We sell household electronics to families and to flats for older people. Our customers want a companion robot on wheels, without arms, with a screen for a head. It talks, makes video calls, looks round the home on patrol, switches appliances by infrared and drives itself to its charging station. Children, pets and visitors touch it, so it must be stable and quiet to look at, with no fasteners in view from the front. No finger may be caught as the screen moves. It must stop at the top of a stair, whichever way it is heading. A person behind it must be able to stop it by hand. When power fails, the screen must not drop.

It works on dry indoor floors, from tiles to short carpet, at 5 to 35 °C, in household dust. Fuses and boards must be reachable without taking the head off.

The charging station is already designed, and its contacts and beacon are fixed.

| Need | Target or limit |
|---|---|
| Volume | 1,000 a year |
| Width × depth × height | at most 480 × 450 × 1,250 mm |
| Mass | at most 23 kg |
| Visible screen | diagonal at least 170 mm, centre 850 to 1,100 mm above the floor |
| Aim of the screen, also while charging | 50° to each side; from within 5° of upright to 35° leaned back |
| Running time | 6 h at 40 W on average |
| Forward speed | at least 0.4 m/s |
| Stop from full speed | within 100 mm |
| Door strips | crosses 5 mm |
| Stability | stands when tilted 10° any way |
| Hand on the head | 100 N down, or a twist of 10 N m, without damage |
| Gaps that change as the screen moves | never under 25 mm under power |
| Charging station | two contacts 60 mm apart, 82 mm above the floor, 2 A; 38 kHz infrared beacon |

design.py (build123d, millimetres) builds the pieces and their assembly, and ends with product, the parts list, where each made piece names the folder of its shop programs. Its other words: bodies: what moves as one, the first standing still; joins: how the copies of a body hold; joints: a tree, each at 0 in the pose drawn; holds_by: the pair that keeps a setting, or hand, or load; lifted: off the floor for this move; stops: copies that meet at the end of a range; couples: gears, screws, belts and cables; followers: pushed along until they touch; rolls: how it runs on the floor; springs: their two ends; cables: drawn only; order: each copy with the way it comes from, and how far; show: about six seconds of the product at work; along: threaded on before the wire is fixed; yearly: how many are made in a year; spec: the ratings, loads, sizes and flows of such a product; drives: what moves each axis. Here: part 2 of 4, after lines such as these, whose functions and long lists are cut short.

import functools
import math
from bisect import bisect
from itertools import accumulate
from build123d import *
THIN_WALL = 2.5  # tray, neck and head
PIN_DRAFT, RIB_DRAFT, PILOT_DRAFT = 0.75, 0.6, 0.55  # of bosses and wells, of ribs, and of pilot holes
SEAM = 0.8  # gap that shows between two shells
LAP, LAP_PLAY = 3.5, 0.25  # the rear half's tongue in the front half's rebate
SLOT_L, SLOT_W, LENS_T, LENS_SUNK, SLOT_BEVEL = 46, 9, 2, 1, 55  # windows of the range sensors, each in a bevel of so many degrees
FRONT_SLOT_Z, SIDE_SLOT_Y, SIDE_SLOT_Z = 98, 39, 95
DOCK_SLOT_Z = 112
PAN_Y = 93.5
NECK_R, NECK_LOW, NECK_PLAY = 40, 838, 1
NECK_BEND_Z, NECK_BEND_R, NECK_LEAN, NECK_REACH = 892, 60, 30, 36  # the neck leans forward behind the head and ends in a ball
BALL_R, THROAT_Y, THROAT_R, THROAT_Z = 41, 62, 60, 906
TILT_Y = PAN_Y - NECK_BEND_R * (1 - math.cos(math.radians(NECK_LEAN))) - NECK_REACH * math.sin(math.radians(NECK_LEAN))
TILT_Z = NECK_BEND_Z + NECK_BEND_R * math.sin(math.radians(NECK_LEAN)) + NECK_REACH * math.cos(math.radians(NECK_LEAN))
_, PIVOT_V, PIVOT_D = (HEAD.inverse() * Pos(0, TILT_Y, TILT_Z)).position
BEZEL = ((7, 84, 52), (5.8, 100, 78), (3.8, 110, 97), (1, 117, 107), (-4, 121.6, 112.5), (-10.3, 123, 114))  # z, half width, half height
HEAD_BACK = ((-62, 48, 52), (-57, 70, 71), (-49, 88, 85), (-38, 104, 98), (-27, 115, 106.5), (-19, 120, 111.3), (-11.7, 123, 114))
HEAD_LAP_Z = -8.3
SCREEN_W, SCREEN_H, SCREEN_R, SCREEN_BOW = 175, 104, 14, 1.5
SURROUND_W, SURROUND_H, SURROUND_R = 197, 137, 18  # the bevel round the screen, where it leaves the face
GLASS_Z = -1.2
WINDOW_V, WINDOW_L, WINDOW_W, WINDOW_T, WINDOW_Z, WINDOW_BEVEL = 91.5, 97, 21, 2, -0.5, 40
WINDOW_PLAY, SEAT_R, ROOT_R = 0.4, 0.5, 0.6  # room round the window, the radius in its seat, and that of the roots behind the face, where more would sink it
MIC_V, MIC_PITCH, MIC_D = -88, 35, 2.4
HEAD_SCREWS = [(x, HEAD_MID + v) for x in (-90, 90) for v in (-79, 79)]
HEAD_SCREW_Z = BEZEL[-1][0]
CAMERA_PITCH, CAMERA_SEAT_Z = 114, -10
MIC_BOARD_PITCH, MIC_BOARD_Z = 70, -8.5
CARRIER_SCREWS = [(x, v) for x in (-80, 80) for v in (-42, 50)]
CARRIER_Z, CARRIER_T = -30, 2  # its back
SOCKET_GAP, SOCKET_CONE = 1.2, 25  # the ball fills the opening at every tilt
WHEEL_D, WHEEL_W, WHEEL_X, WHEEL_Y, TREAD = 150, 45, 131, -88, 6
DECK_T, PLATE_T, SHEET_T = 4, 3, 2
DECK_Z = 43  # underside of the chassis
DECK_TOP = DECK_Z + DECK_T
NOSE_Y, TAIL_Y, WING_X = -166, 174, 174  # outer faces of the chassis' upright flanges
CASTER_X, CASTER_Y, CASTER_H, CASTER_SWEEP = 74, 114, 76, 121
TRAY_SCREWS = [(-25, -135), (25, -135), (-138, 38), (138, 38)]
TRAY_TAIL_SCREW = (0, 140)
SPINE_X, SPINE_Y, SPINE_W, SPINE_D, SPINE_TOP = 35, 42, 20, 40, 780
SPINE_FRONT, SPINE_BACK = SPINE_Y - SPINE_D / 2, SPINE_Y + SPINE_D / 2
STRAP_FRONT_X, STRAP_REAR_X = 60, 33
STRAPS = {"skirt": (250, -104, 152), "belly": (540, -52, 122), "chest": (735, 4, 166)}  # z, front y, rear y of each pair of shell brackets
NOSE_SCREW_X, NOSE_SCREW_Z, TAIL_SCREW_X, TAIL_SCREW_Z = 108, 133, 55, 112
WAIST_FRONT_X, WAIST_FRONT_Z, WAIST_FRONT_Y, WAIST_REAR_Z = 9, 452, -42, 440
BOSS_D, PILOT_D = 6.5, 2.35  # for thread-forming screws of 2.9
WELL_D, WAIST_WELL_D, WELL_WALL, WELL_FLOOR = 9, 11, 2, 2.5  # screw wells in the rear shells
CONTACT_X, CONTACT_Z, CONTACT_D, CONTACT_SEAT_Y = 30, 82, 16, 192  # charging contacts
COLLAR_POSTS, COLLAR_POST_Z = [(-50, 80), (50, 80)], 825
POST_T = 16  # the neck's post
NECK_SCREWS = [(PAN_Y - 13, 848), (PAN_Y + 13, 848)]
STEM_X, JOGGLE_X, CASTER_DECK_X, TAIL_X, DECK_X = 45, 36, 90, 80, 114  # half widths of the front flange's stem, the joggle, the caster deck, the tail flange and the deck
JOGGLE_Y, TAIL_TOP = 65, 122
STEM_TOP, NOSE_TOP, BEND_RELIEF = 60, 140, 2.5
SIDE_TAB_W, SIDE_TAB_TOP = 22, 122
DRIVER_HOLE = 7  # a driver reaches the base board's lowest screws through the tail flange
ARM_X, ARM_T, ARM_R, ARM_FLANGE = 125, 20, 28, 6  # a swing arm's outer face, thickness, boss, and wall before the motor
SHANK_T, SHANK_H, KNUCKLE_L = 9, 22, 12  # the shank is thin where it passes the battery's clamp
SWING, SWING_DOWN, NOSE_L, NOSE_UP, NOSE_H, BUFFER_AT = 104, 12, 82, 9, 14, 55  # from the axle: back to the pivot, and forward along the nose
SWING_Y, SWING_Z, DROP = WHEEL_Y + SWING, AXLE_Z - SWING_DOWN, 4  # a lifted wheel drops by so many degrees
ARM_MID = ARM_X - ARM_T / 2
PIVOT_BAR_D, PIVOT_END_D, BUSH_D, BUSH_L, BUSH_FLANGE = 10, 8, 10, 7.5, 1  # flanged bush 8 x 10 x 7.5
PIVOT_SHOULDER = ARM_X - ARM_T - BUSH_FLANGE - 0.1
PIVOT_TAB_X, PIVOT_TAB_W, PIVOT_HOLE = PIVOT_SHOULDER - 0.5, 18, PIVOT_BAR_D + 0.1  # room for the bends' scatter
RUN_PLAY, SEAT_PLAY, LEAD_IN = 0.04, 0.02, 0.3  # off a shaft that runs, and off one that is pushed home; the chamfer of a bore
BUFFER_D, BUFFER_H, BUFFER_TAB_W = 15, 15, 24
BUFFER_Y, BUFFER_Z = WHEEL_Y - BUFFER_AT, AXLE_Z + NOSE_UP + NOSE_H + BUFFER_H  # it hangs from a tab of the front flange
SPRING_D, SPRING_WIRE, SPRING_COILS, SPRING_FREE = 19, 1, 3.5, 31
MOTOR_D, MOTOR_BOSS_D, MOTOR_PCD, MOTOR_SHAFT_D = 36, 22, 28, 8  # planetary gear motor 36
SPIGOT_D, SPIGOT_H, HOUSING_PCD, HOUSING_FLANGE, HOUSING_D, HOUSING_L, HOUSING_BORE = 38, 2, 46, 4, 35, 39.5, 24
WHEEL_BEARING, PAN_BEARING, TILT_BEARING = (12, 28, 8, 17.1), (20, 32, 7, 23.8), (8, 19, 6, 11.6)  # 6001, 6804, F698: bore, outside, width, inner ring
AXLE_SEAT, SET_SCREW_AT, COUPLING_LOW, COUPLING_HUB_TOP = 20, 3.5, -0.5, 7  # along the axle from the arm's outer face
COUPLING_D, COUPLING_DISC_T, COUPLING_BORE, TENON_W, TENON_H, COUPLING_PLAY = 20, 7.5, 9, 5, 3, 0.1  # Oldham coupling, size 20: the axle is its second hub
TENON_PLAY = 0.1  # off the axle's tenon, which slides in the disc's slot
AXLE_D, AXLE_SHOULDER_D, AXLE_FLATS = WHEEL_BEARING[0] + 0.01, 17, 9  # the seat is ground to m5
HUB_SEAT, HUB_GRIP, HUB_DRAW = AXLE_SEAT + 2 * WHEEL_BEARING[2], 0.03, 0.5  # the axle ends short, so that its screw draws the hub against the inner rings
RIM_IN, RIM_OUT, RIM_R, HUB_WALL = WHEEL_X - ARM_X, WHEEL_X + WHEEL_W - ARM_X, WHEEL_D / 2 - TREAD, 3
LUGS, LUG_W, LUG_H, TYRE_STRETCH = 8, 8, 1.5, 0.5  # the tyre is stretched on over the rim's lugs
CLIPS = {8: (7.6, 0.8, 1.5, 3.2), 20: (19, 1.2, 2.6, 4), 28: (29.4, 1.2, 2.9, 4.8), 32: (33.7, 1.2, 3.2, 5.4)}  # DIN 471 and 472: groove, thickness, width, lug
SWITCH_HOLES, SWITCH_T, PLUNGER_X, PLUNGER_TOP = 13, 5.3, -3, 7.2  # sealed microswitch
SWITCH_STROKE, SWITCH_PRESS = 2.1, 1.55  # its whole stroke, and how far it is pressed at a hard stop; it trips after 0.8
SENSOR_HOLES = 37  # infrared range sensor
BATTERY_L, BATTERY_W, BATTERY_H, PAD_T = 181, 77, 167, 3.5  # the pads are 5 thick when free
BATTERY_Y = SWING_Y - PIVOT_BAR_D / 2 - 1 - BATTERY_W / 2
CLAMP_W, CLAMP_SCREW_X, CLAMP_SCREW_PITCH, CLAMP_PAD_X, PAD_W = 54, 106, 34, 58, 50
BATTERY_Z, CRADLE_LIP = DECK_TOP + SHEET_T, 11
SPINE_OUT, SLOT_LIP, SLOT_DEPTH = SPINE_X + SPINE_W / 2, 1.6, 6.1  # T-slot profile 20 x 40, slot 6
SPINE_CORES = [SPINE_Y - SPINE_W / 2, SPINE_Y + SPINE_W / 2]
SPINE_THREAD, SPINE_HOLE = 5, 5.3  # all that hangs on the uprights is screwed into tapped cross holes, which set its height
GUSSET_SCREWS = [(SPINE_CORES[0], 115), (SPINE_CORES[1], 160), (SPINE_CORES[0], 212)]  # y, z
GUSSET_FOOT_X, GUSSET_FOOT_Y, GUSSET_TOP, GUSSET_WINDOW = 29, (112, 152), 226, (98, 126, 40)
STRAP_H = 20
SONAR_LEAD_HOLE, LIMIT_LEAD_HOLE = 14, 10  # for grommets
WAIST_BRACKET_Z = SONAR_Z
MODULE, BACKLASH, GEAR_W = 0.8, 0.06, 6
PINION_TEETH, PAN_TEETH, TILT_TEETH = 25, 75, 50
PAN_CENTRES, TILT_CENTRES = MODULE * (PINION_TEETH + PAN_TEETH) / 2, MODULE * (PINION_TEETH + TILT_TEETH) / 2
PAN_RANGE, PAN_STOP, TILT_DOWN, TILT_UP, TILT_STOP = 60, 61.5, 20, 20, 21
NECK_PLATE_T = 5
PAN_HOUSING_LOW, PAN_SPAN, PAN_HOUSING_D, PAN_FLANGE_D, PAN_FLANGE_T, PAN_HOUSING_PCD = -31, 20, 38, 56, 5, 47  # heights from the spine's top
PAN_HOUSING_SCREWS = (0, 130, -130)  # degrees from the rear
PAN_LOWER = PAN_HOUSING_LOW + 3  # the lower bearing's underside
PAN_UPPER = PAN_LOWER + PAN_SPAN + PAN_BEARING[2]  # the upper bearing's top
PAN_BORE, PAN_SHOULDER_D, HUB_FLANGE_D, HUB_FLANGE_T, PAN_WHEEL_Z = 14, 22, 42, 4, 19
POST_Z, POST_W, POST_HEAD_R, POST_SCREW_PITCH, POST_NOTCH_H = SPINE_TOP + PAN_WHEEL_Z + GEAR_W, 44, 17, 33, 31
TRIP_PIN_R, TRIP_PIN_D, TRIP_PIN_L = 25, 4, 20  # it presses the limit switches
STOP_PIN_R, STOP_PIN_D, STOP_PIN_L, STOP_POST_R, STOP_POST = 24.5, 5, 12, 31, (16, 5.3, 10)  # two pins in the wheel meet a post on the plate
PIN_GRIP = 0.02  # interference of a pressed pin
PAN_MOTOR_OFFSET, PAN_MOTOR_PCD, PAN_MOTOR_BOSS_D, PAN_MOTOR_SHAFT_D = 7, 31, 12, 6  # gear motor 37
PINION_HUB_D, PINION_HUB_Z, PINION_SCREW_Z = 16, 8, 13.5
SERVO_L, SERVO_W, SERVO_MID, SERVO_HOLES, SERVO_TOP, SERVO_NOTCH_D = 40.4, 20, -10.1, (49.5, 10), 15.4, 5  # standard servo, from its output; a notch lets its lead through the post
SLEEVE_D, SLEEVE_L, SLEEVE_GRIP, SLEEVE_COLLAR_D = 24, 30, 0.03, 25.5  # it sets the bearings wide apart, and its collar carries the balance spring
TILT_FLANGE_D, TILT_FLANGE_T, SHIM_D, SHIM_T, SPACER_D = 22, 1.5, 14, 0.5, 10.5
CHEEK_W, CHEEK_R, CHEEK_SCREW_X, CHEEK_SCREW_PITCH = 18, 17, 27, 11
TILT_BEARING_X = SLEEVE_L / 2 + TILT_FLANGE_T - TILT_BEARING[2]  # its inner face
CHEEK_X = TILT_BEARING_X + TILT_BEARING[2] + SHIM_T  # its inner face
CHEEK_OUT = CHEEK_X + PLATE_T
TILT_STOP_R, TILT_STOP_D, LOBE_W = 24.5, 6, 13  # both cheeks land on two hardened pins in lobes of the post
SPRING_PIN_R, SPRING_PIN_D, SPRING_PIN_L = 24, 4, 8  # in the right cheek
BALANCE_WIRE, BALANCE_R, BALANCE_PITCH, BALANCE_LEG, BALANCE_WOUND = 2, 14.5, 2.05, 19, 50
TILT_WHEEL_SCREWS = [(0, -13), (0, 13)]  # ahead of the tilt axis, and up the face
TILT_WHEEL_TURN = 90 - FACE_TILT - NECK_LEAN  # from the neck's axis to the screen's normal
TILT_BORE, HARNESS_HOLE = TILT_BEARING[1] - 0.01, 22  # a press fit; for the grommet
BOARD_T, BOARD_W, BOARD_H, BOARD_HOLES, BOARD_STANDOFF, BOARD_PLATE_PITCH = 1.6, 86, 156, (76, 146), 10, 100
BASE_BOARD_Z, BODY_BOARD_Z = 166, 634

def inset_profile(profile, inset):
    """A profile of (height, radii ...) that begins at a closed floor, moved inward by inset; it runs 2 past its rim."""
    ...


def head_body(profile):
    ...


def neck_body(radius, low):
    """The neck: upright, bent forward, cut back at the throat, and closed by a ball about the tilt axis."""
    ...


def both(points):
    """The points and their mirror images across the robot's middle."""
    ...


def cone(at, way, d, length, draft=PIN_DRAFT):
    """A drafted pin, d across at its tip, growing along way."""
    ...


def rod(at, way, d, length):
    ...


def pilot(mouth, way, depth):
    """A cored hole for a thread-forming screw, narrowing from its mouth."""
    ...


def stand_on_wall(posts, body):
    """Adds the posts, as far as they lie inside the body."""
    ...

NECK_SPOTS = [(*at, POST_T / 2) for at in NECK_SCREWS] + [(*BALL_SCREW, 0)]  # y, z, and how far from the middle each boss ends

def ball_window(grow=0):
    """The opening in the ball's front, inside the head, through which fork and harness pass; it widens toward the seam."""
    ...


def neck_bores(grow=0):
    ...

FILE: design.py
def neck_half(s, boss_d):
    with BuildPart() as neck:
        add(neck_body(NECK_R, NECK_LOW))
        add(neck_body(NECK_R - THIN_WALL, NECK_LOW - 1), mode=Mode.SUBTRACT)
        split(bisect_by=Plane.YZ.offset(s * SEAM / 4), keep=Keep.TOP if s > 0 else Keep.BOTTOM)
        add(ball_window(), mode=Mode.SUBTRACT)
        stand_on_wall([cone((s * x, y, z), (s, 0, 0), boss_d, 45) for y, z, x in NECK_SPOTS], neck_body(NECK_R - THIN_WALL / 2, NECK_LOW))
    return neck.part


def make_neck_left():
    with BuildPart() as neck:
        add(neck_half(1, BOSS_D))
        add([pilot((x - 0.1, y, z), (1, 0, 0), 26) for y, z, x in NECK_SPOTS], mode=Mode.SUBTRACT)
    return neck.part


def make_neck_right():
    with BuildPart() as neck:
        add(neck_half(-1, 9.6))
        add(neck_bores(), mode=Mode.SUBTRACT)
        add([rod((1 - x, y, z), (-1, 0, 0), 3.2, 5) for y, z, x in NECK_SPOTS], mode=Mode.SUBTRACT)
    return neck.part


def bowed(width, height, radius):
    """A rounded rectangle whose sides bow outward."""
    corners = [(i * (width - SCREEN_BOW) / 2, j * (height - SCREEN_BOW) / 2) for i, j in ((1, 1), (1, -1), (-1, -1), (-1, 1))]
    with BuildSketch() as outline:
        with BuildLine():
            for a, b in zip(corners, corners[1:] + corners[:1]):
                SagittaArc(a, b, SCREEN_BOW)
        make_face()
        fillet(outline.vertices(), radius)
    return outline.sketch


def surround(grow=0):
    """The funnel from the face down to the glass."""
    with BuildPart() as funnel:
        with BuildSketch(Plane.XY.offset(-grow * 0.48)):
            add(bowed(SCREEN_W + 4 * grow, SCREEN_H + 5 * grow, SCREEN_R + grow))
        with BuildSketch(Plane.XY.offset(BEZEL[0][0] + 0.8)):
            add(bowed(SURROUND_W + 4.5 * grow, SURROUND_H + 6 * grow, SURROUND_R + grow))
        loft()
    return funnel.part


def window_recess(grow=0):
    with BuildPart() as recess:
        with BuildSketch(Plane.XY.offset(WINDOW_Z - grow)):
            with Locations((0, WINDOW_V)):
                SlotOverall(WINDOW_L + 2 * (WINDOW_PLAY + grow), WINDOW_W + 2 * (WINDOW_PLAY + grow))
        extrude(amount=WINDOW_T + grow / 2, taper=-1)
        fillet(recess.edges().group_by(Axis.Z)[0], SEAT_R + grow)
        extrude(recess.faces().sort_by(Axis.Z)[-1], amount=5, taper=-WINDOW_BEVEL)
    return recess.part


BEZEL_BOSSES = [(x, v, HEAD_SCREW_Z) for x, v in HEAD_SCREWS] + both([(CAMERA_PITCH / 2, WINDOW_V, CAMERA_SEAT_Z), (MIC_BOARD_PITCH / 2, MIC_V, MIC_BOARD_Z)])
MICS = [((k - 1.5) * MIC_PITCH, MIC_V) for k in range(4)]


def make_head_bezel():
    rim, a, b = BEZEL[-1]
    with BuildPart() as bezel:  # drawn in the head's frame
        add(head_body(BEZEL))
        add(head_body(inset_profile(BEZEL, THIN_WALL)), mode=Mode.SUBTRACT)
        add(head_body(((rim - 1, a - 1.15, b - 1.15), (HEAD_LAP_Z, a - 1.3, b - 1.3))), mode=Mode.SUBTRACT)  # rebate for the rear shell
        stand_on_wall([surround(THIN_WALL), window_recess(1.8), *(cone(at, (0, 0, 1), BOSS_D, 25) for at in BEZEL_BOSSES),
                       *(cone((x, v, MIC_BOARD_Z), (0, 0, 1), 5.5, 15) for x, v in MICS)], head_body(inset_profile(BEZEL, THIN_WALL / 2)))
        ceiling = bezel.faces().filter_by(lambda f: f.normal_at().Z < 0 and len(f.inner_wires()) > 2)
        fillet([edge for edge in ceiling.edges() if edge.bounding_box().min.Z > GLASS_Z], ROOT_R)  # round the bosses, the window's recess and the surround
        add([surround(), window_recess()], mode=Mode.SUBTRACT)
        add([pilot((x, v, z - 0.1), (0, 0, 1), 0.6 - z) for x, v, z in BEZEL_BOSSES], mode=Mode.SUBTRACT)
        with BuildSketch(Plane.XY.offset(-8)):
            add(bowed(SCREEN_W, SCREEN_H, SCREEN_R))
            with Locations((0, WINDOW_V)):
                SlotOverall(WINDOW_L - 6, WINDOW_W - 6)
        extrude(amount=8, mode=Mode.SUBTRACT)
        add([cone((x, v, BEZEL[0][0]), (0, 0, -1), MIC_D - 0.1, BEZEL[0][0] - MIC_BOARD_Z + 1, 0.55) for x, v in MICS], mode=Mode.SUBTRACT)
    return bezel.part


def head_bores(grow=0):
    return [cone((x, v, HEAD_SCREW_Z - WELL_FLOOR + grow), (0, 0, -1), 6.6 + 2 * grow, 50) for x, v in HEAD_SCREWS]


def socket_cutter(grow=0):
    """A cone that touches a sphere round the neck's ball."""
    slope, low, high = math.radians(SOCKET_CONE), 5, 35
    radii = [(BALL_R + SOCKET_GAP + grow) / math.cos(slope) - z * math.tan(slope) for z in (low, high)]
    return Solid.make_cone(*radii, high - low, Plane((0, PIVOT_V, PIVOT_D + low)))


def make_head_shell():
    rim, a, b = HEAD_BACK[-1]
    room = inset_profile(HEAD_BACK, THIN_WALL)
    with BuildPart() as shell:  # drawn in the head's frame
        add(head_body(HEAD_BACK))
        add(head_body(((rim, a - 1.45, b - 1.45), (HEAD_LAP_Z - LAP_PLAY, a - 1.55, b - 1.55))))  # tongue
        add(head_body((*room[:-1], (HEAD_LAP_Z, *room[-1][1:]))), mode=Mode.SUBTRACT)
        stand_on_wall([*(cone((x, v, HEAD_SCREW_Z), (0, 0, -1), 10, 50) for x, v in HEAD_SCREWS), *(cone((x, v, CARRIER_Z), (0, 0, -1), BOSS_D, 40) for x, v in CARRIER_SCREWS)],
                      head_body(inset_profile(HEAD_BACK, THIN_WALL / 2)))
        add(head_bores(), mode=Mode.SUBTRACT)
        add([rod((x, v, HEAD_SCREW_Z + 1), (0, 0, -1), 3.2, 5) for x, v in HEAD_SCREWS], mode=Mode.SUBTRACT)
        add([pilot((x, v, CARRIER_Z + 0.1), (0, 0, -1), 17) for x, v in CARRIER_SCREWS], mode=Mode.SUBTRACT)
        add(socket_cutter(), mode=Mode.SUBTRACT)
    return shell.part


def make_slot_lens():
    with BuildPart() as lens:
        with BuildSketch():
            SlotOverall(SLOT_L, SLOT_W)
        extrude(amount=LENS_T)
    return lens.part


def make_camera_window():
    with BuildPart() as window:
        with BuildSketch():
            SlotOverall(WINDOW_L, WINDOW_W)
        extrude(amount=WINDOW_T)
    return window.part


# ================================================================ sheet metal
def bent(points, t):
    """The section of a sheet folded along its middle line, with an inside radius of one thickness."""
    ways = [(Vector(b) - Vector(a)).normalized() for a, b in zip(points, points[1:])]
    normals = [Vector(-w.Y, w.X) for w in (ways[0], *ways, ways[-1])]
    with BuildSketch() as section:
        with BuildLine():
            for off in (t / 2, -t / 2):
                at, *corners, last = (Vector(p) + (m + n) * (off / (1 + m.dot(n))) for p, m, n in zip(points, normals, normals[1:]))
                for corner, a, b in zip(corners, ways, ways[1:]):
                    setback = (1.5 * t - off * math.copysign(1, a.cross(b).Z)) * math.tan(math.radians(a.get_angle(b) / 2))
                    Line(at, corner - a * setback)
                    at = corner + b * setback
                    TangentArc(corner - a * setback, at, tangent=a)
                Line(at, last)
            for end, normal in ((points[0], normals[0]), (points[-1], normals[-1])):
                Line(Vector(end) + normal * t / 2, Vector(end) - normal * t / 2)
        make_face()
    return section.sketch


def fold(plane, points, t, width):
    """Adds a folded strip, centred on the plane of its section."""
    extrude(plane * bent(points, t), amount=width / 2, both=True)


def mirrored(points):
    """An outline from its half at +x."""
    return [*points, *((-x, v) for x, v in points[::-1])]


def drill(spots, way, d, depth):
    add([rod(Vector(spot) - Vector(way) * 0.01, way, d, depth + 0.02) for spot in spots], mode=Mode.SUBTRACT)


DROP_SLOPE = math.tan(math.radians(DROP))
NOSE_STOP_Z = SWING_Z + (SWING_DOWN + NOSE_UP) / math.cos(math.radians(DROP)) - (SWING_Y - NOSE_Y) * DROP_SLOPE  # a dropped arm's nose lies on the front flange here
DROP_SWITCH_Y = NOSE_Y + DECK_T + SWITCH_T / 2
DROP_SWITCH_Z = NOSE_STOP_Z + (DROP_SWITCH_Y - 1 - NOSE_Y) * DROP_SLOPE + SWITCH_PRESS - PLUNGER_TOP
SPRING_SEATS = [(s * ARM_MID, BUFFER_Y) for s in (1, -1)]
SPINE_SCREWS = both([(SPINE_X, y) for y in SPINE_CORES])
CLAMP_SCREWS = both([(CLAMP_SCREW_X, BATTERY_Y + s * CLAMP_SCREW_PITCH / 2) for s in (-1, 1)])
GUSSET_FEET = both([(GUSSET_FOOT_X, y) for y in GUSSET_FOOT_Y])
CASTERS = [(s * CASTER_X, CASTER_Y) for s in (1, -1)]


def make_chassis():
    t, mid, rise = DECK_T, DECK_Z + DECK_T / 2, CASTER_H - DECK_Z
    tab_in, tab_front = PIVOT_TAB_X - 3 * t, SWING_Y - PIVOT_TAB_W / 2 - BEND_RELIEF
    wing_front, wing_rear = SIDE_SLOT_Y - SIDE_TAB_W / 2, SIDE_SLOT_Y + SIDE_TAB_W / 2
    nose_x, notch_x, notch_top = ARM_MID + BUFFER_TAB_W / 2, ARM_MID - BUFFER_TAB_W / 2 - BEND_RELIEF, BUFFER_Z + 2 * t
    clamp_front, landing = BATTERY_Y - CLAMP_W / 2, JOGGLE_Y + rise + t
    with BuildPart() as chassis:
        with BuildSketch(Plane.XY.offset(DECK_Z)):
            Polygon(*mirrored([(STEM_X, NOSE_Y + 3 * t), (tab_in, WHEEL_Y - ARM_R), (tab_in, clamp_front), (DECK_X, clamp_front), (DECK_X, tab_front), (tab_in, tab_front), (tab_in, wing_front),
                               (WING_X - 19, wing_front), (WING_X - 19, wing_rear), (SPINE_OUT + 12, wing_rear), (SPINE_OUT, JOGGLE_Y - t)]), align=None)
        extrude(amount=t)
        fold(Plane.YZ, [(NOSE_Y + t / 2, STEM_TOP), (NOSE_Y + t / 2, mid), (NOSE_Y + 16, mid)], t, 2 * STEM_X)
        with BuildSketch(Plane.XZ.offset(-NOSE_Y)):  # the front flange carries the skirt and a sensor; the arms' noses move in its notches
            Polygon(*mirrored([(nose_x, STEM_TOP), (nose_x, NOSE_STOP_Z), (notch_x, NOSE_STOP_Z), (notch_x, notch_top), (nose_x, notch_top), (nose_x, NOSE_TOP - 8), (nose_x - 8, NOSE_TOP),
                               (notch_x - 14, NOSE_TOP), (STEM_X, FRONT_SLOT_Z + 12)]), align=None)
        extrude(amount=-t)
        fold(Plane.YZ, [(JOGGLE_Y - 10, mid), (JOGGLE_Y, mid), (JOGGLE_Y + rise, mid + rise), (landing, mid + rise)], t, 2 * JOGGLE_X)
        with BuildSketch(Plane.XY.offset(CASTER_H)):
            Polygon(*mirrored([(CASTER_DECK_X - 8, landing), (CASTER_DECK_X, landing + 8), (CASTER_DECK_X, CASTER_Y + 12), (TAIL_X, TAIL_Y - 4 * t)]), align=None)
        extrude(amount=t)
        fold(Plane.YZ, [(TAIL_Y - 4 * t, mid + rise), (TAIL_Y - t / 2, mid + rise), (TAIL_Y - t / 2, TAIL_TOP)], t, 2 * TAIL_X)
        for s in (1, -1):
            fold(Plane.YZ.offset(s * ARM_MID), [(NOSE_Y + t / 2, notch_top + 2), (NOSE_Y + t / 2, BUFFER_Z + t / 2), (BUFFER_Y + 11, BUFFER_Z + t / 2)], t, BUFFER_TAB_W)
            fold(Plane.XZ.offset(-SIDE_SLOT_Y), [(s * (WING_X - 25), mid), (s * (WING_X - t / 2), mid), (s * (WING_X - t / 2), SIDE_TAB_TOP)], t, SIDE_TAB_W)
            fold(Plane.XZ.offset(-SWING_Y), [(s * (tab_in - 5), mid), (s * (PIVOT_TAB_X - t / 2), mid), (s * (PIVOT_TAB_X - t / 2), SWING_Z)], t, PIVOT_TAB_W)
            add(rod((s * PIVOT_TAB_X, SWING_Y, SWING_Z), (-s, 0, 0), PIVOT_TAB_W, t))
            drill([(s * PIVOT_TAB_X, SWING_Y, SWING_Z)], (-s, 0, 0), PIVOT_HOLE, t)
            drill([(s * WING_X, SIDE_SLOT_Y, SIDE_SLOT_Z + k * SENSOR_HOLES / 2) for k in (-1, 1)], (-s, 0, 0), 3, t)
        drill([(x, y, DECK_Z) for x, y in SPINE_SCREWS], (0, 0, 1), 5.5, t)
        drill([(x, y, DECK_Z) for x, y in TRAY_SCREWS + CLAMP_SCREWS], (0, 0, 1), 4, t)
        drill([(x, y, BUFFER_Z) for x, y in SPRING_SEATS], (0, 0, 1), 4, t)
        drill([(x, y, CASTER_H) for x, y in [TRAY_TAIL_SCREW, *GUSSET_FEET]], (0, 0, 1), 4, t)
        drill([(x, y, CASTER_H) for x, y in CASTERS], (0, 0, 1), 8.4, t)
        drill(both([(NOSE_SCREW_X, NOSE_Y, NOSE_SCREW_Z)]), (0, 1, 0), 3.4, t)
        drill(both([(SENSOR_HOLES / 2, NOSE_Y, FRONT_SLOT_Z)]), (0, 1, 0), 3, t)
        drill(both([(ARM_MID + k * SWITCH_HOLES / 2, NOSE_Y, DROP_SWITCH_Z) for k in (-1, 1)]), (0, 1, 0), 3, t)
        drill(both([(TAIL_SCREW_X, TAIL_Y, TAIL_SCREW_Z)]), (0, -1, 0), 4, t)
        drill(both([(BOARD_HOLES[0] / 2, TAIL_Y, BASE_BOARD_Z - BOARD_HOLES[1] / 2)]), (0, -1, 0), DRIVER_HOLE, t)
        drill(both([(SENSOR_HOLES / 2, TAIL_Y, DOCK_SLOT_Z)]), (0, -1, 0), 3, t)
    return chassis.part


def make_gusset_left():
    t, (front, rear), foot = PLATE_T, GUSSET_FOOT_Y, CASTER_H + DECK_T
    with BuildPart() as gusset:  # braces an upright against the caster deck
        fold(Plane.XZ.offset(-(front + rear) / 2), [(GUSSET_FOOT_X - 9, foot + t / 2), (SPINE_OUT + t / 2, foot + t / 2), (SPINE_OUT + t / 2, foot + 12)], t, rear - front + 20)
        with BuildSketch(Plane.YZ.offset(SPINE_OUT)):
            Polygon((front - 10, foot + 12), (rear + 10, foot + 12), (rear + 10, foot + 22), (SPINE_BACK, GUSSET_TOP), (SPINE_FRONT + 2, GUSSET_TOP), (SPINE_FRONT + 2, 102),
                    (SPINE_BACK, foot + 12), align=None)
            with Locations(GUSSET_WINDOW[:2]):
                Circle(GUSSET_WINDOW[2] / 2, mode=Mode.SUBTRACT)
            with Locations(*GUSSET_SCREWS):
                Circle(SPINE_HOLE / 2, mode=Mode.SUBTRACT)
        extrude(amount=t)
        drill([(GUSSET_FOOT_X, y, foot) for y in GUSSET_FOOT_Y], (0, 0, 1), 4.5, t)
    return gusset.part


def make_gusset_right():
    with BuildPart() as gusset:
        add(mirror(make_gusset_left(), Plane.YZ, mode=Mode.PRIVATE))
    return gusset.part


def make_battery_cradle():
    t, lip = SHEET_T, BATTERY_W / 2 + 0.3 + SHEET_T / 2
    with BuildPart() as cradle:  # the battery stands on it, between its two lips
        fold(Plane.YZ, [(-lip, CRADLE_LIP), (-lip, t / 2), (lip, t / 2), (lip, CRADLE_LIP)], t, BATTERY_L - 10)
        with BuildSketch():
            RectangleRounded(2 * DECK_X, CLAMP_W, 3)
        extrude(amount=t)
        drill([(x, y - BATTERY_Y, 0) for x, y in CLAMP_SCREWS], (0, 0, 1), 4.5, t)
    return cradle.part


def make_battery_clamp():
    t, side, top = PLATE_T, BATTERY_L / 2 + 0.5 + PLATE_T / 2, BATTERY_H + PAD_T + PLATE_T / 2
    with BuildPart() as clamp:  # one at each end of the battery
        fold(Plane.XZ, [(CLAMP_PAD_X - PAD_W / 2 - 2, top), (side, top), (side, t / 2), (DECK_X, t / 2)], t, CLAMP_W)
        drill([(x, y - BATTERY_Y, 0) for x, y in CLAMP_SCREWS if x > 0], (0, 0, 1), 4.5, t)
    return clamp.part


def shell_bracket(name):
    """A strip on an upright's outer face: its front tab is screwed to the front shell, its rear tab holds a clinch nut for the rear one."""
    _, front, rear = STRAPS[name]
    t, side = SHEET_T, SPINE_OUT + SHEET_T / 2
    with BuildPart() as bracket:
        fold(Plane.XY, [(STRAP_FRONT_X + 7, front + t / 2), (side, front + t / 2), (side, rear - t / 2), (STRAP_REAR_X - 9, rear - t / 2)], t, STRAP_H)
        drill([(SPINE_OUT, y, 0) for y in SPINE_CORES], (1, 0, 0), SPINE_HOLE, t)
        drill([(STRAP_FRONT_X, front, 0)], (0, 1, 0), 3.4, t)
        drill([(STRAP_REAR_X, rear, 0)], (0, -1, 0), 5.4, t)
    return bracket.part


def make_skirt_bracket():
    return shell_bracket("skirt")


def make_belly_bracket():
    return shell_bracket("belly")


def make_chest_bracket():
    return shell_bracket("chest")

def make_waist_bracket():
    t, shelf, tip = SHEET_T, WAIST_BRACKET_Z + 17, WAIST_FRONT_X + 8
    with BuildPart() as bracket:
        fold(Plane.YZ, [(SPINE_FRONT - t / 2, WAIST_BRACKET_Z - 13), (SPINE_FRONT - t / 2, shelf), (WAIST_FRONT_Y + t / 2, shelf), (WAIST_FRONT_Y + t / 2, WAIST_FRONT_Z + 8)], t, 2 * SPINE_OUT)
        with BuildSketch():
            Polygon(*mirrored([(tip, WAIST_FRONT_Y - 1), (tip, WAIST_FRONT_Y + 12), (SPINE_OUT, SPINE_FRONT - 12), (SPINE_OUT, SPINE_FRONT + 1)]), align=None)
        extrude(amount=SPINE_TOP, mode=Mode.INTERSECT)
        drill(both([(SPINE_X, SPINE_FRONT, WAIST_BRACKET_Z)]), (0, -1, 0), SPINE_HOLE, t)
        drill([(0, SPINE_FRONT, WAIST_BRACKET_Z)], (0, -1, 0), SONAR_LEAD_HOLE, t)  # for the sonar's lead
        drill(both([(WAIST_FRONT_X, WAIST_FRONT_Y, WAIST_FRONT_Z)]), (0, 1, 0), 3.4, t)
    return bracket.part


def upright_section():
    """Profile 20 x 40 with slots of 6; its two cores are solid, so that threads have a whole wall both along and across them."""
    half = SPINE_W / 2
    with BuildSketch() as section:
        Rectangle(SPINE_W, SPINE_D)
        chamfer(section.vertices(), 1)
        for s in (1, -1):
            with Locations(*[Pos(0, s * half) * Rot(0, 0, turn) for turn in (90, -90, 90 - s * 90)]):
                Polygon(*mirrored([(2.8, half - SLOT_DEPTH), (5.3, half - 3.6), (5.3, half - SLOT_LIP), (3.1, half - SLOT_LIP), (3.1, half + 1)]), align=None, mode=Mode.SUBTRACT)
        Polygon(*mirrored([(2.8, -6.1), (6.3, -2.6), (8.2, -2.6), (8.2, 2.6), (6.3, 2.6), (2.8, 6.1)]), align=None, mode=Mode.SUBTRACT)
    return section.sketch


UPRIGHT_L, UPRIGHT_THREAD, CROSS_DEPTH = SPINE_TOP - DECK_TOP, 16, 16
# An upright's cross holes, each through a core: where it begins, its way, and its depth.
CROSS_HOLES = ([((SPINE_W / 2, y - SPINE_Y, z - DECK_TOP), (-1, 0, 0), SPINE_W) for y, z in GUSSET_SCREWS + [(y, z) for z, _, _ in STRAPS.values() for y in SPINE_CORES]]
               + [((0, SPINE_D / 2, z - DECK_TOP), (0, -1, 0), CROSS_DEPTH) for z in (WAIST_REAR_Z, *(z + s * BOARD_PLATE_PITCH / 2 for z in (BASE_BOARD_Z, BODY_BOARD_Z) for s in (-1, 1)))]
               + [((0, -SPINE_D / 2, WAIST_BRACKET_Z - DECK_TOP), (0, 1, 0), CROSS_DEPTH)])


def make_upright():
    with BuildPart() as upright:
        extrude(upright_section(), amount=UPRIGHT_L)
        drill([(0, y - SPINE_Y, z) for y in SPINE_CORES for z in (0, UPRIGHT_L - UPRIGHT_THREAD)], (0, 0, 1), SPINE_THREAD, UPRIGHT_THREAD)  # M5
        add([rod(at, way, SPINE_THREAD, depth) for at, way, depth in CROSS_HOLES], mode=Mode.SUBTRACT)  # M5
    return upright.part


# ================================================================ wheel drive: z runs outward along the axle from the arm's outer face, x forward
def turned(profile, mode=Mode.ADD):
    """Adds the solid of a profile of (radius, z)."""
    with BuildSketch(Plane.XZ, mode=Mode.PRIVATE) as section:
        Polygon(*profile, align=None)
    revolve(section.sketch, Axis.Z, mode=mode)


def chamfered_bore(d, low, high):
    turned([(0, low), (d / 2 + LEAD_IN, low), (d / 2, low + LEAD_IN), (d / 2, high - LEAD_IN), (d / 2 + LEAD_IN, high), (0, high)], Mode.SUBTRACT)


def on_circle(pcd, angles):
    return [(pcd / 2 * math.cos(math.radians(a)), pcd / 2 * math.sin(math.radians(a))) for a in angles]


def clip_groove(d, z):
    """The corners of a circlip's groove that begins at z, in rising order."""
    groove, t, _, _ = CLIPS[d]
    return [(groove / 2, z), (groove / 2, z + t + 0.1)]


MOTOR_SCREWS, HOUSING_SCREWS = on_circle(MOTOR_PCD, (45, 135, 225, 315)), on_circle(HOUSING_PCD, (0, 120, 240))
POCKET_D = MOTOR_D + 1
SHANK_REAR, SHANK_FRONT = KNUCKLE_L - SWING, -ARM_R - 1


def arm_outline():
    """Of the right arm, whose y points up."""
    with BuildSketch() as outline:
        Circle(ARM_R)
        with Locations((-SWING / 2, -SWING_DOWN)):
            SlotCenterToCenter(SWING, SHANK_H)
        with Locations((0, NOSE_UP)):
            Rectangle(NOSE_L, NOSE_H, align=(Align.MIN, Align.MIN))
        fillet([v for v in outline.vertices() if abs(math.hypot(v.X, v.Y) - ARM_R) < 0.01 and v.Y != 0], 8)
        fillet(outline.vertices().group_by(Axis.X)[-1], 2)
    return outline.sketch


def make_swing_arm_right():
    with BuildPart() as arm:
        extrude(arm_outline(), amount=-ARM_T)
        drill([(0, 0, -ARM_T)], (0, 0, 1), POCKET_D, ARM_T - ARM_FLANGE - 0.01)
        with Locations((SHANK_REAR, 0, -SHANK_T)):
            Box(SHANK_FRONT - SHANK_REAR, 2 * ARM_R, ARM_T, align=(Align.MIN, Align.CENTER, Align.MAX), mode=Mode.SUBTRACT)
        with Locations((0, 0, 0)):
            CounterBoreHole((MOTOR_BOSS_D + 0.1) / 2, SPIGOT_D / 2, SPIGOT_H)
        with Locations(*[(x, y, -SPIGOT_H) for x, y in MOTOR_SCREWS]):
            CounterSinkHole(3.4 / 2, 6.72 / 2, ARM_FLANGE, 90)
        with Locations(*HOUSING_SCREWS):
            Hole(4 / 2)  # M4
        with Locations((-SWING, -SWING_DOWN), Pos(-SWING, -SWING_DOWN, -ARM_T) * Rot(180, 0, 0)):
            CounterSinkHole(BUSH_D / 2, BUSH_D / 2 + LEAD_IN, counter_sink_angle=90)
    return arm.part


def make_swing_arm_left():
    with BuildPart() as arm:
        add(mirror(make_swing_arm_right(), Plane.XZ, mode=Mode.PRIVATE))
    return arm.part


def housing_profile():
    bore, spigot = WHEEL_BEARING[1] / 2, (SPIGOT_D - RUN_PLAY) / 2
    groove = clip_groove(WHEEL_BEARING[1], HUB_SEAT)
    outside = [(spigot - 0.4, -SPIGOT_H + 0.2), (spigot, -SPIGOT_H + 0.6), (spigot, 0), (ARM_R, 0), (ARM_R, HOUSING_FLANGE), (HOUSING_D / 2, HOUSING_FLANGE),
               (HOUSING_D / 2, HOUSING_L - 0.5), (HOUSING_D / 2 - 0.5, HOUSING_L)]
    inside = [(HOUSING_BORE / 2, -SPIGOT_H + 0.2), (HOUSING_BORE / 2, AXLE_SEAT), (bore, AXLE_SEAT), (bore, groove[0][1]), *groove, (bore, groove[1][1]), (bore, HOUSING_L - 0.5), (bore + 0.5, HOUSING_L)]
    return outside, inside


def make_bearing_housing():
    outside, inside = housing_profile()
    with BuildPart() as housing:  # for two bearings 6001
        turned(outside + inside[::-1])
        drill([(x, y, 0) for x, y in HOUSING_SCREWS], (0, 0, 1), 4.5, HOUSING_FLANGE)
    return housing.part


AXLE_FACE, AXLE_END = COUPLING_HUB_TOP + COUPLING_DISC_T + 2 * COUPLING_PLAY, RIM_OUT - HUB_DRAW
AXLE_LOW, AXLE_BORE_TOP, FLATS_LOW, AXLE_THREAD, AXLE_PILOT = AXLE_FACE - TENON_H, 16, HUB_SEAT - 0.5, 10, 13


def axle_profile(d=AXLE_D):
    seat, shoulder, collar = d / 2, AXLE_SHOULDER_D / 2, COUPLING_D / 2
    return [(collar - 0.3, AXLE_LOW), (collar, AXLE_LOW + 0.3), (collar, AXLE_SEAT - 2), (shoulder, AXLE_SEAT - 0.5), (shoulder, AXLE_SEAT), (seat, AXLE_SEAT),
            (seat, AXLE_END - 0.5 - seat + AXLE_D / 2), (AXLE_D / 2 - 0.5, AXLE_END)]


def two_flats(across, low, high, turn=0):
    with BuildSketch(Plane.XY.offset(low), mode=Mode.PRIVATE) as waste:
        Rectangle(2 * COUPLING_D, 2 * COUPLING_D)
        Rectangle(across, 2 * COUPLING_D, rotation=turn, mode=Mode.SUBTRACT)
    extrude(waste.sketch, amount=high - low, mode=Mode.SUBTRACT)


def make_axle():
    with BuildPart() as axle:
        turned([(0, AXLE_BORE_TOP), (COUPLING_BORE / 2, AXLE_BORE_TOP), (COUPLING_BORE / 2, AXLE_LOW), *axle_profile(),
                (2.5, AXLE_END), (2.5, AXLE_END - AXLE_THREAD), (2.1, AXLE_END - AXLE_THREAD), (2.1, AXLE_END - AXLE_PILOT), (0, AXLE_END - AXLE_PILOT)])
        two_flats(TENON_W - TENON_PLAY, AXLE_LOW, AXLE_FACE)  # a tenon slides in the coupling's disc
        two_flats(AXLE_FLATS, FLATS_LOW, AXLE_END)  # they drive the wheel
    return axle.part


PIVOT_CLIP = ARM_X + BUSH_FLANGE + 0.05


def pivot_profile():
    """One end of the pivot shaft, from its middle."""
    bar, end, tip = PIVOT_BAR_D / 2, (PIVOT_END_D - RUN_PLAY) / 2, PIVOT_CLIP + 2.5
    groove = clip_groove(PIVOT_END_D, PIVOT_CLIP)
    return [(bar, PIVOT_SHOULDER - 0.3), (bar - 0.3, PIVOT_SHOULDER), (end, PIVOT_SHOULDER), (end, groove[0][1]), *groove, (end, groove[1][1]), (end, tip - 0.5), (end - 0.5, tip)]


def make_pivot_shaft():
    half = [*pivot_profile(), (0, pivot_profile()[-1][1])]
    with BuildPart() as shaft:
        turned([*((r, -z) for r, z in half[::-1]), *half])
    return shaft.part


def make_wheel_spring():
    with BuildPart() as spring:
        with BuildSketch():
            Circle(SPRING_D / 2)
            Circle(SPRING_D / 2 - SPRING_WIRE, mode=Mode.SUBTRACT)
        extrude(amount=BUFFER_H)
    return spring.part


RIM_MID, RIM_EDGE_R = (RIM_IN + RIM_OUT) / 2, RIM_R - WHEEL_W / 2 * math.tan(math.radians(RIB_DRAFT))


def rim_lugs():
    """Two staggered rows, from the rim's middle to either edge: they drive the tyre, and hold it both ways."""
    with BuildPart() as lugs:
        for s in (1, -1):
            with BuildSketch(Plane.XY.offset(RIM_MID)):
                with PolarLocations(RIM_R, LUGS, s * 90 / LUGS):
                    Rectangle(2 * LUG_H, LUG_W)
            extrude(amount=s * WHEEL_W / 2, taper=RIB_DRAFT)
    return lugs.part


def make_wheel_hub():
    web = RIM_OUT - HUB_WALL
    with BuildPart() as hub:
        with BuildSketch(Plane.XY.offset(web + 0.1)):  # ribs
            with PolarLocations(RIM_R / 2 + 3, 8):
                Rectangle(RIM_R - 9, 2)
        extrude(amount=-30, taper=RIB_DRAFT)
        with BuildSketch(Plane.XZ):
            Polygon((0, 0), (RIM_R, 0), (RIM_R - HUB_WALL, web - 29), (HOUSING_D / 2 + 3, HOUSING_L + 2), (0, HOUSING_L + 2), align=None)
        revolve(axis=Axis.Z, mode=Mode.SUBTRACT)
        with BuildSketch(Plane.XZ) as section:
            Polygon((0, HUB_SEAT), (8.4, HUB_SEAT), (8.6, web), (RIM_R - HUB_WALL - 0.35, web), (RIM_R - HUB_WALL + 0.1, RIM_IN), (RIM_EDGE_R, RIM_IN), (RIM_R, RIM_MID), (RIM_EDGE_R, RIM_OUT), (0, RIM_OUT),
                    align=None)
            fillet(section.vertices().filter_by_position(Axis.Y, web - 0.1, web + 0.1), HUB_WALL / 2)  # where boss and rim meet the web
        revolve(axis=Axis.Z)
        add(rim_lugs())
        with BuildSketch(Plane.XY.offset(HUB_SEAT)):
            Circle((AXLE_D - HUB_GRIP) / 2)
            Rectangle(AXLE_FLATS - HUB_GRIP, 20, mode=Mode.INTERSECT)
        extrude(amount=RIM_OUT - HUB_SEAT, mode=Mode.SUBTRACT)
    return hub.part


def make_tyre():
    with BuildPart() as tyre:
        with BuildSketch(Plane.XZ) as section:
            Polygon((RIM_R - TYRE_STRETCH, RIM_IN), (WHEEL_D / 2, RIM_IN), (WHEEL_D / 2, RIM_OUT), (RIM_R - TYRE_STRETCH, RIM_OUT), align=None)
            fillet(section.vertices().group_by(Axis.X)[-1], 3)
        revolve(axis=Axis.Z)
        add(rim_lugs(), mode=Mode.SUBTRACT)
    return tyre.part


CONTACT_T, CONTACT_STUD, CONTACT_RELIEF = 4, 12, 2


def make_charging_contact():
    with BuildPart() as contact:  # a pad with an M4 stud
        turned([(0, -CONTACT_STUD), (1.5, -CONTACT_STUD), (2, -CONTACT_STUD + 0.5), (2, -CONTACT_RELIEF), (1.5, -CONTACT_RELIEF), (1.5, 0), (CONTACT_D / 2, 0), (CONTACT_D / 2, CONTACT_T - 0.8),
                (CONTACT_D / 2 - 0.8, CONTACT_T), (0, CONTACT_T)])
    return contact.part


# ================================================================ pan: z is the axis, from the spine's top; x points to the rear
def gear_outline(teeth):
    """Involute teeth of 20 degrees, one of them on +x."""
    pitch, angle = MODULE * teeth / 2, math.radians(20)
    base, root, tip = pitch * math.cos(angle), pitch - 1.25 * MODULE, pitch + MODULE
    flank = []
    for r in (root + (tip - root) * k / 5 for k in range(6)):
        roll = math.acos(min(base / r, 1))
        flank.append((r, math.pi / 2 / teeth - BACKLASH / 2 / pitch + math.tan(angle) - angle - math.tan(roll) + roll))
    edges = []
    for k in range(teeth):
        up, down, ahead = ([Vector(r, 0).rotate(Axis.Z, 360 * n / teeth + s * math.degrees(a)) for r, a in flank] for n, s in ((k, -1), (k, 1), (k + 1, -1)))
        edges += [Edge.make_spline(up), Edge.make_line(up[-1], down[-1]), Edge.make_spline(down[::-1]), Edge.make_line(down[0], ahead[0])]
    return Face(Wire(edges))


PAN = Pos(0, PAN_Y, SPINE_TOP) * Rot(0, 0, 90)
PAN_MOTOR = PAN * Pos(PAN_CENTRES, 0, 0)
PAN_MOTOR_HOLES = [(PAN_MOTOR_OFFSET + x, y) for x, y in on_circle(PAN_MOTOR_PCD, (60, 120, 240, 300))]
PLATE_MOTOR_HOLES = [(PAN_CENTRES + x, y) for x, y in PAN_MOTOR_HOLES]
PLATE_BORE, PLATE_MOTOR_BORE = PAN_HOUSING_D + SEAT_PLAY, PAN_MOTOR_BOSS_D + SEAT_PLAY  # these two bores fix the gears' centres
PAN_HOUSING_HOLES = on_circle(PAN_HOUSING_PCD, PAN_HOUSING_SCREWS)
POST_SCREWS = on_circle(POST_SCREW_PITCH, (0, 180))
STOP_PIN_ANGLE = math.degrees(math.acos((STOP_POST_R ** 2 + STOP_PIN_R ** 2 - (STOP_POST[0] + STOP_PIN_D) ** 2 / 4) / (2 * STOP_POST_R * STOP_PIN_R)))  # from the post, when they touch
STOP_PINS = on_circle(2 * STOP_PIN_R, [s * (180 - PAN_STOP - STOP_PIN_ANGLE) for s in (1, -1)])
LIMIT_LEADS = [(-12, -38), (-12, 38)]
# Each limit switch lies square to the trip pin's path, where the pin presses it at the end of the range.
LIMITS = [Rot(0, 0, s * PAN_STOP) * Pos(TRIP_PIN_R - PLUNGER_X, s * (TRIP_PIN_D / 2 - SWITCH_PRESS + PLUNGER_TOP), NECK_PLATE_T + SWITCH_T / 2) * Rot(90 + 90 * s, 0, 0) for s in (-1, 1)]
LIMIT_HOLES = [tuple((limit * Pos(k * SWITCH_HOLES / 2, 0, 0)).position)[:2] for limit in LIMITS for k in (-1, 1)]


def from_pan(points):
    """Points of the robot's plan in the pan axis' frame."""
    return [(y - PAN_Y, -x) for x, y in points]


def make_neck_plate():
    front, rear = SPINE_FRONT - PAN_Y, PAN_CENTRES + PAN_MOTOR_OFFSET + 20
    with BuildPart() as plate:
        with BuildSketch() as plan:
            half = [(front, SPINE_OUT), (-22, 58), (0, 58), (rear, 22)]
            Polygon(*((x, -y) for x, y in half), *half[::-1], align=None)
            fillet(plan.vertices(), 5)
            Circle(PLATE_BORE / 2, mode=Mode.SUBTRACT)
            for spots, d in ((from_pan(SPINE_SCREWS), 5.5), (LIMIT_LEADS, LIMIT_LEAD_HOLE), (PAN_HOUSING_HOLES + LIMIT_HOLES, 3), ([(-STOP_POST_R, 0)], 5), (from_pan(COLLAR_POSTS), 4),
                             (PLATE_MOTOR_HOLES, 3.4), ([(PAN_CENTRES, 0)], PLATE_MOTOR_BORE)):  # the collar has play, to centre it on the neck
                with Locations(*spots):
                    Circle(d / 2, mode=Mode.SUBTRACT)
        extrude(amount=NECK_PLATE_T)
    return plate.part


def pan_housing_profile():
    bore, barrel, top = PAN_BEARING[1] / 2, PAN_HOUSING_D / 2, NECK_PLATE_T - 1
    groove = clip_groove(PAN_BEARING[1], PAN_UPPER)
    outside = [(barrel - 0.5, PAN_HOUSING_LOW), (barrel, PAN_HOUSING_LOW + 0.5), (barrel, -PAN_FLANGE_T), (PAN_FLANGE_D / 2, -PAN_FLANGE_T), (PAN_FLANGE_D / 2, 0), (barrel, 0),
               (barrel, top - 0.5), (barrel - 0.5, top)]
    inside = [(bore - 1.5, PAN_HOUSING_LOW), (bore - 1.5, PAN_LOWER), (bore, PAN_LOWER), (bore, groove[0][1]), *groove, (bore, groove[1][1]), (bore, top - 0.5), (bore + 0.5, top)]
    return outside, inside


def make_pan_housing():
    outside, inside = pan_housing_profile()
    with BuildPart() as housing:  # for two bearings 6804
        turned(outside + inside[::-1])
        drill([(x, y, 0) for x, y in PAN_HOUSING_HOLES], (0, 0, -1), 3.4, PAN_FLANGE_T)
    return housing.part


def sleeve(outside, bore, length):
    with BuildPart() as tube:
        with BuildSketch():
            Circle(outside / 2)
            Circle(bore / 2, mode=Mode.SUBTRACT)
        extrude(amount=length)
    return tube.part


PAN_SPACER = (PAN_BEARING[1] - 0.1, PAN_BEARING[1] - 3, PAN_SPAN - PAN_BEARING[2])
TILT_SPACER = (SPACER_D, TILT_BEARING[0] + 0.1, 2 * TILT_BEARING_X)


def make_pan_spacer():
    return sleeve(*PAN_SPACER)


def make_tilt_spacer():
    return sleeve(*TILT_SPACER)


def make_stop_post():
    return sleeve(*STOP_POST)


PAN_SEAT_D = PAN_BEARING[0] - 0.01  # ground to g5: the neck slides into its bearings, and out again
PAN_CLIP = PAN_LOWER - CLIPS[PAN_BEARING[0]][1] - 0.1


def pan_shaft_profile(d=PAN_SEAT_D):
    seat, spigot, low, top = d / 2, (PAN_BEARING[0] - RUN_PLAY) / 2, PAN_CLIP - 2, PAN_WHEEL_Z + GEAR_W - 0.5
    groove = clip_groove(PAN_BEARING[0], PAN_CLIP)
    outside = [(PAN_SEAT_D / 2 - 0.5, low), (seat, low + 0.5 + seat - PAN_SEAT_D / 2), (seat, groove[0][1]), *groove, (seat, groove[1][1]), (seat, PAN_UPPER), (PAN_SHOULDER_D / 2, PAN_UPPER),
               (PAN_SHOULDER_D / 2, PAN_WHEEL_Z - HUB_FLANGE_T), (HUB_FLANGE_D / 2, PAN_WHEEL_Z - HUB_FLANGE_T), (HUB_FLANGE_D / 2, PAN_WHEEL_Z),
               (spigot, PAN_WHEEL_Z), (spigot, top - 0.5), (spigot - 0.5, top)]
    return outside, [(PAN_BORE / 2 + 0.8, low), (PAN_BORE / 2, low + 0.8), (PAN_BORE / 2, top - 0.8), (PAN_BORE / 2 + 0.8, top)]


def make_pan_shaft():
    outside, inside = pan_shaft_profile()
    with BuildPart() as shaft:  # hollow, for the head's harness
        turned(outside + inside[::-1])
        drill([(x, y, PAN_WHEEL_Z) for x, y in POST_SCREWS], (0, 0, -1), 4.5, HUB_FLANGE_T)
    return shaft.part


def make_pan_wheel():
    with BuildPart() as wheel:
        extrude(gear_outline(PAN_TEETH), amount=GEAR_W)
        chamfered_bore(PAN_BEARING[0], 0, GEAR_W)
        drill([(x, y, 0) for x, y in POST_SCREWS], (0, 0, 1), 4.5, GEAR_W)
        drill([(TRIP_PIN_R, 0, 0)], (0, 0, 1), TRIP_PIN_D - PIN_GRIP, GEAR_W)
        drill([(x, y, 0) for x, y in STOP_PINS], (0, 0, 1), STOP_PIN_D - PIN_GRIP, GEAR_W)
    return wheel.part


PINION_TIP_R, PINION_LEAD = MODULE * (PINION_TEETH + 2) / 2, 1  # the teeth's upper ends are chamfered, to take the wheel as the neck is lowered
PINION_LOW, PINION_TOP = PAN_WHEEL_Z - 1, PAN_WHEEL_Z + GEAR_W + PINION_LEAD


def make_pan_pinion():
    with BuildPart() as pinion:
        extrude(Pos(0, 0, PINION_LOW) * gear_outline(PINION_TEETH), amount=PINION_TOP - PINION_LOW)
        turned([(PINION_TIP_R - PINION_LEAD, PINION_TOP), (PINION_TIP_R + 1, PINION_TOP - PINION_LEAD - 1), (PINION_TIP_R + 1, PINION_TOP)], Mode.SUBTRACT)
        add(rod((0, 0, PINION_HUB_Z), (0, 0, 1), PINION_HUB_D, PINION_LOW - PINION_HUB_Z))
        chamfered_bore(PAN_MOTOR_SHAFT_D + SEAT_PLAY, PINION_HUB_Z, PINION_TOP)
        drill([(0, 0, PINION_SCREW_Z)], (1, 0, 0), 4, PINION_HUB_D / 2)  # M4
    return pinion.part


# ================================================================ tilt
NECK_UP = Vector(0, 0, 1).rotate(Axis.X, NECK_LEAN)
TILT = Plane((0, TILT_Y, TILT_Z), x_dir=NECK_UP, z_dir=(1, 0, 0)).location  # z along the tilt axis, x up the neck
SERVO = TILT * Pos(-TILT_CENTRES, 0, POST_T / 2)
SERVO_SCREWS = [(SERVO_MID + i * SERVO_HOLES[0] / 2, j * SERVO_HOLES[1] / 2) for i in (-1, 1) for j in (-1, 1)]
TILT_WHEEL_HOLES = [tuple(Vector(x, y).rotate(Axis.Z, TILT_WHEEL_TURN))[:2] for x, y in TILT_WHEEL_SCREWS]
POST_THREAD, POST_PILOT = 12, 16
TILT_STOP_ANGLES = [TILT_WHEEL_TURN + s * (TILT_STOP + math.degrees(math.asin((CHEEK_W + TILT_STOP_D) / 2 / TILT_STOP_R))) for s in (-1, 1)]
TILT_STOPS = [TILT * Pos(x, y) for x, y in on_circle(2 * TILT_STOP_R, TILT_STOP_ANGLES)]
SERVO_NOTCH = SERVO * Pos(SERVO_MID - SERVO_L / 2 - 1.4, 0)


def side_view(place):
    return place.position.Y, place.position.Z


def post_outline():
    """In y and z: upright, then leaning forward to a round head about the tilt axis."""
    lean = math.radians(NECK_LEAN)
    rear, front = (side_view(TILT * Pos(0, s * POST_HEAD_R)) for s in (-1, 1))
    knees = [(y, z - (y - at) / math.tan(lean)) for y, (at, z) in ((PAN_Y + POST_W / 2, rear), (PAN_Y - POST_W / 2, front))]
    with BuildSketch() as outline:
        Polygon((PAN_Y - POST_W / 2, POST_Z), (PAN_Y + POST_W / 2, POST_Z), knees[0], rear, front, knees[1], align=None)
        fillet([v for v in outline.vertices() if POST_Z + 1 < v.Y < front[1] - 1], 8)
        with Locations((TILT_Y, TILT_Z)):
            Circle(POST_HEAD_R)
        head = outline.vertices()
        for stop in TILT_STOPS:
            SlotCenterPoint((TILT_Y, TILT_Z), side_view(stop), LOBE_W)
        fillet([v for v in outline.vertices() if 1 < math.dist((v.X, v.Y), (TILT_Y, TILT_Z)) < POST_HEAD_R + 3 and all(v.distance_to(old) > 0.01 for old in head)], 6)
        with Locations((PAN_Y, POST_Z)):  # the harness leaves the pan shaft here
            SlotOverall(2 * POST_NOTCH_H, PAN_BORE, rotation=90, mode=Mode.SUBTRACT)
    return outline.sketch


def servo_window(corner=3):
    with BuildSketch() as window:
        with Locations(side_view(SERVO * Pos(SERVO_MID, 0))):
            RectangleRounded(SERVO_L + 0.8, SERVO_W + 0.8, corner, rotation=90 + NECK_LEAN)
    return window.sketch


def make_neck_post():
    with BuildPart() as post:  # drawn where it stands
        extrude(Plane.YZ * (post_outline() - servo_window()), amount=POST_T / 2, both=True)
        for spots, d in (([side_view(SERVO * Pos(*at)) for at in SERVO_SCREWS], 4), (NECK_SCREWS, 3.2), ([side_view(SERVO_NOTCH)], SERVO_NOTCH_D),
                         ([side_view(stop) for stop in TILT_STOPS], TILT_STOP_D - PIN_GRIP), ([side_view(TILT)], SLEEVE_D)):
            drill([(-POST_T / 2, y, z) for y, z in spots], (1, 0, 0), d, POST_T)
        for d, depth in ((4, POST_THREAD), (3.3, POST_PILOT)):  # M4
            drill([(0, PAN_Y + y, POST_Z) for y, _ in POST_SCREWS], (0, 0, 1), d, depth)
    return post.part


def tilt_sleeve_profile():
    seat, collar, end = (SLEEVE_D + SLEEVE_GRIP) / 2, SLEEVE_COLLAR_D / 2, SLEEVE_L / 2
    outside = [(collar - 0.3, -end), (collar, 0.3 - end), (collar, -POST_T / 2), (seat, -POST_T / 2), (seat, end - 0.5), (seat - 0.5, end)]
    return outside, [(TILT_BORE / 2 + LEAD_IN, -end), (TILT_BORE / 2, LEAD_IN - end), (TILT_BORE / 2, end - LEAD_IN), (TILT_BORE / 2 + LEAD_IN, end)]


def make_tilt_sleeve():
    outside, inside = tilt_sleeve_profile()
    with BuildPart() as tube:  # for two bearings F698
        turned(outside + inside[::-1])
    return tube.part


def leg_angle(pin_r, pin_d):
    """From where a leg leaves the coil to the pin that it presses on."""
    return math.degrees(math.acos((BALANCE_R + (BALANCE_WIRE + pin_d) / 2) / pin_r))


BALANCE_START = TILT_STOP_ANGLES[0] + leg_angle(TILT_STOP_R, TILT_STOP_D)
BALANCE_SWEEP = TILT_WHEEL_TURN - leg_angle(SPRING_PIN_R, SPRING_PIN_D) - BALANCE_START + 3 * 360
BALANCE = TILT * Pos(0, 0, -POST_T / 2 - BALANCE_WIRE / 2 - 0.5) * Rot(0, 0, BALANCE_START) * Rot(180, 0, 0)


def balance_path():
    """From the leg on the upper stop pin, round the coil, to the leg under the cheek's pin."""
    coil = Edge.make_helix(BALANCE_PITCH, BALANCE_PITCH * BALANCE_SWEEP / 360, BALANCE_R, lefthand=True)
    first, last = (Vector(way.X, way.Y).normalized() * BALANCE_LEG for way in (coil % 0, coil % 1))
    return [Edge.make_line(coil @ 0 - first, coil @ 0), coil, Edge.make_line(coil @ 1, coil @ 1 + last)]


def make_balance_spring():
    first, coil, last = balance_path()
    rise, thick = (coil @ 1).Z, BALANCE_WIRE + 0.1
    with BuildPart() as spring:
        with BuildSketch(Plane.XZ):
            with Locations((BALANCE_R, rise / 2)):
                SlotCenterToCenter(rise, thick, rotation=90)
        revolve(axis=Axis.Z)
        for leg in (first, last):
            add(rod(leg @ 0, leg % 0, BALANCE_WIRE, BALANCE_LEG))
    return spring.part


def make_tilt_wheel():
    with BuildPart() as wheel:
        extrude(gear_outline(TILT_TEETH), amount=GEAR_W)
        chamfered_bore(TILT_BEARING[0], 0, GEAR_W)
        drill([(x, y, 0) for x, y in TILT_WHEEL_HOLES], (0, 0, 1), 3.4, GEAR_W)
    return wheel.part


PIN_HEAD, PIN_END, PIN_THREAD, PIN_PILOT = -CHEEK_OUT, CHEEK_OUT + GEAR_W - 0.3, 10, 13


def tilt_pin_profile():
    r = (TILT_BEARING[0] - SEAT_PLAY) / 2
    return [(5.5, PIN_HEAD - 2.5), (6, PIN_HEAD - 2), (6, PIN_HEAD), (r, PIN_HEAD), (r, PIN_END - 0.5), (r - 0.5, PIN_END)]


def make_tilt_pin():
    with BuildPart() as pin:  # its end screw draws cheeks, shims, inner rings, spacer and wheel together
        turned([(0, PIN_HEAD - 2.5), *tilt_pin_profile(), (2, PIN_END), (2, PIN_END - PIN_THREAD), (1.65, PIN_END - PIN_THREAD), (1.65, PIN_END - PIN_PILOT), (0, PIN_END - PIN_PILOT)])
    return pin.part


def make_head_cheek():
    t, foot = PLATE_T, CARRIER_Z - PIVOT_D
    with BuildPart() as cheek:  # x along the tilt axis, z toward the screen
        fold(Plane.XZ, [(CHEEK_X + t / 2, 0), (CHEEK_X + t / 2, foot - t / 2), (CHEEK_SCREW_X + 5, foot - t / 2)], t, CHEEK_W)
        add(rod((CHEEK_X, 0, 0), (1, 0, 0), 2 * CHEEK_R, t))
        drill([(CHEEK_X, 0, SPRING_PIN_R)], (1, 0, 0), SPRING_PIN_D - PIN_GRIP, t)
        drill([(CHEEK_X, 0, 0)], (1, 0, 0), TILT_BEARING[0], t)
        drill([(CHEEK_X, v, z) for z, v in TILT_WHEEL_SCREWS], (1, 0, 0), 3, t)
        drill([(CHEEK_SCREW_X, s * CHEEK_SCREW_PITCH / 2, foot) for s in (-1, 1)], (0, 0, -1), 3, t)
    return cheek.part


CHEEK_SCREWS = both([(CHEEK_SCREW_X, PIVOT_V + s * CHEEK_SCREW_PITCH / 2) for s in (-1, 1)])
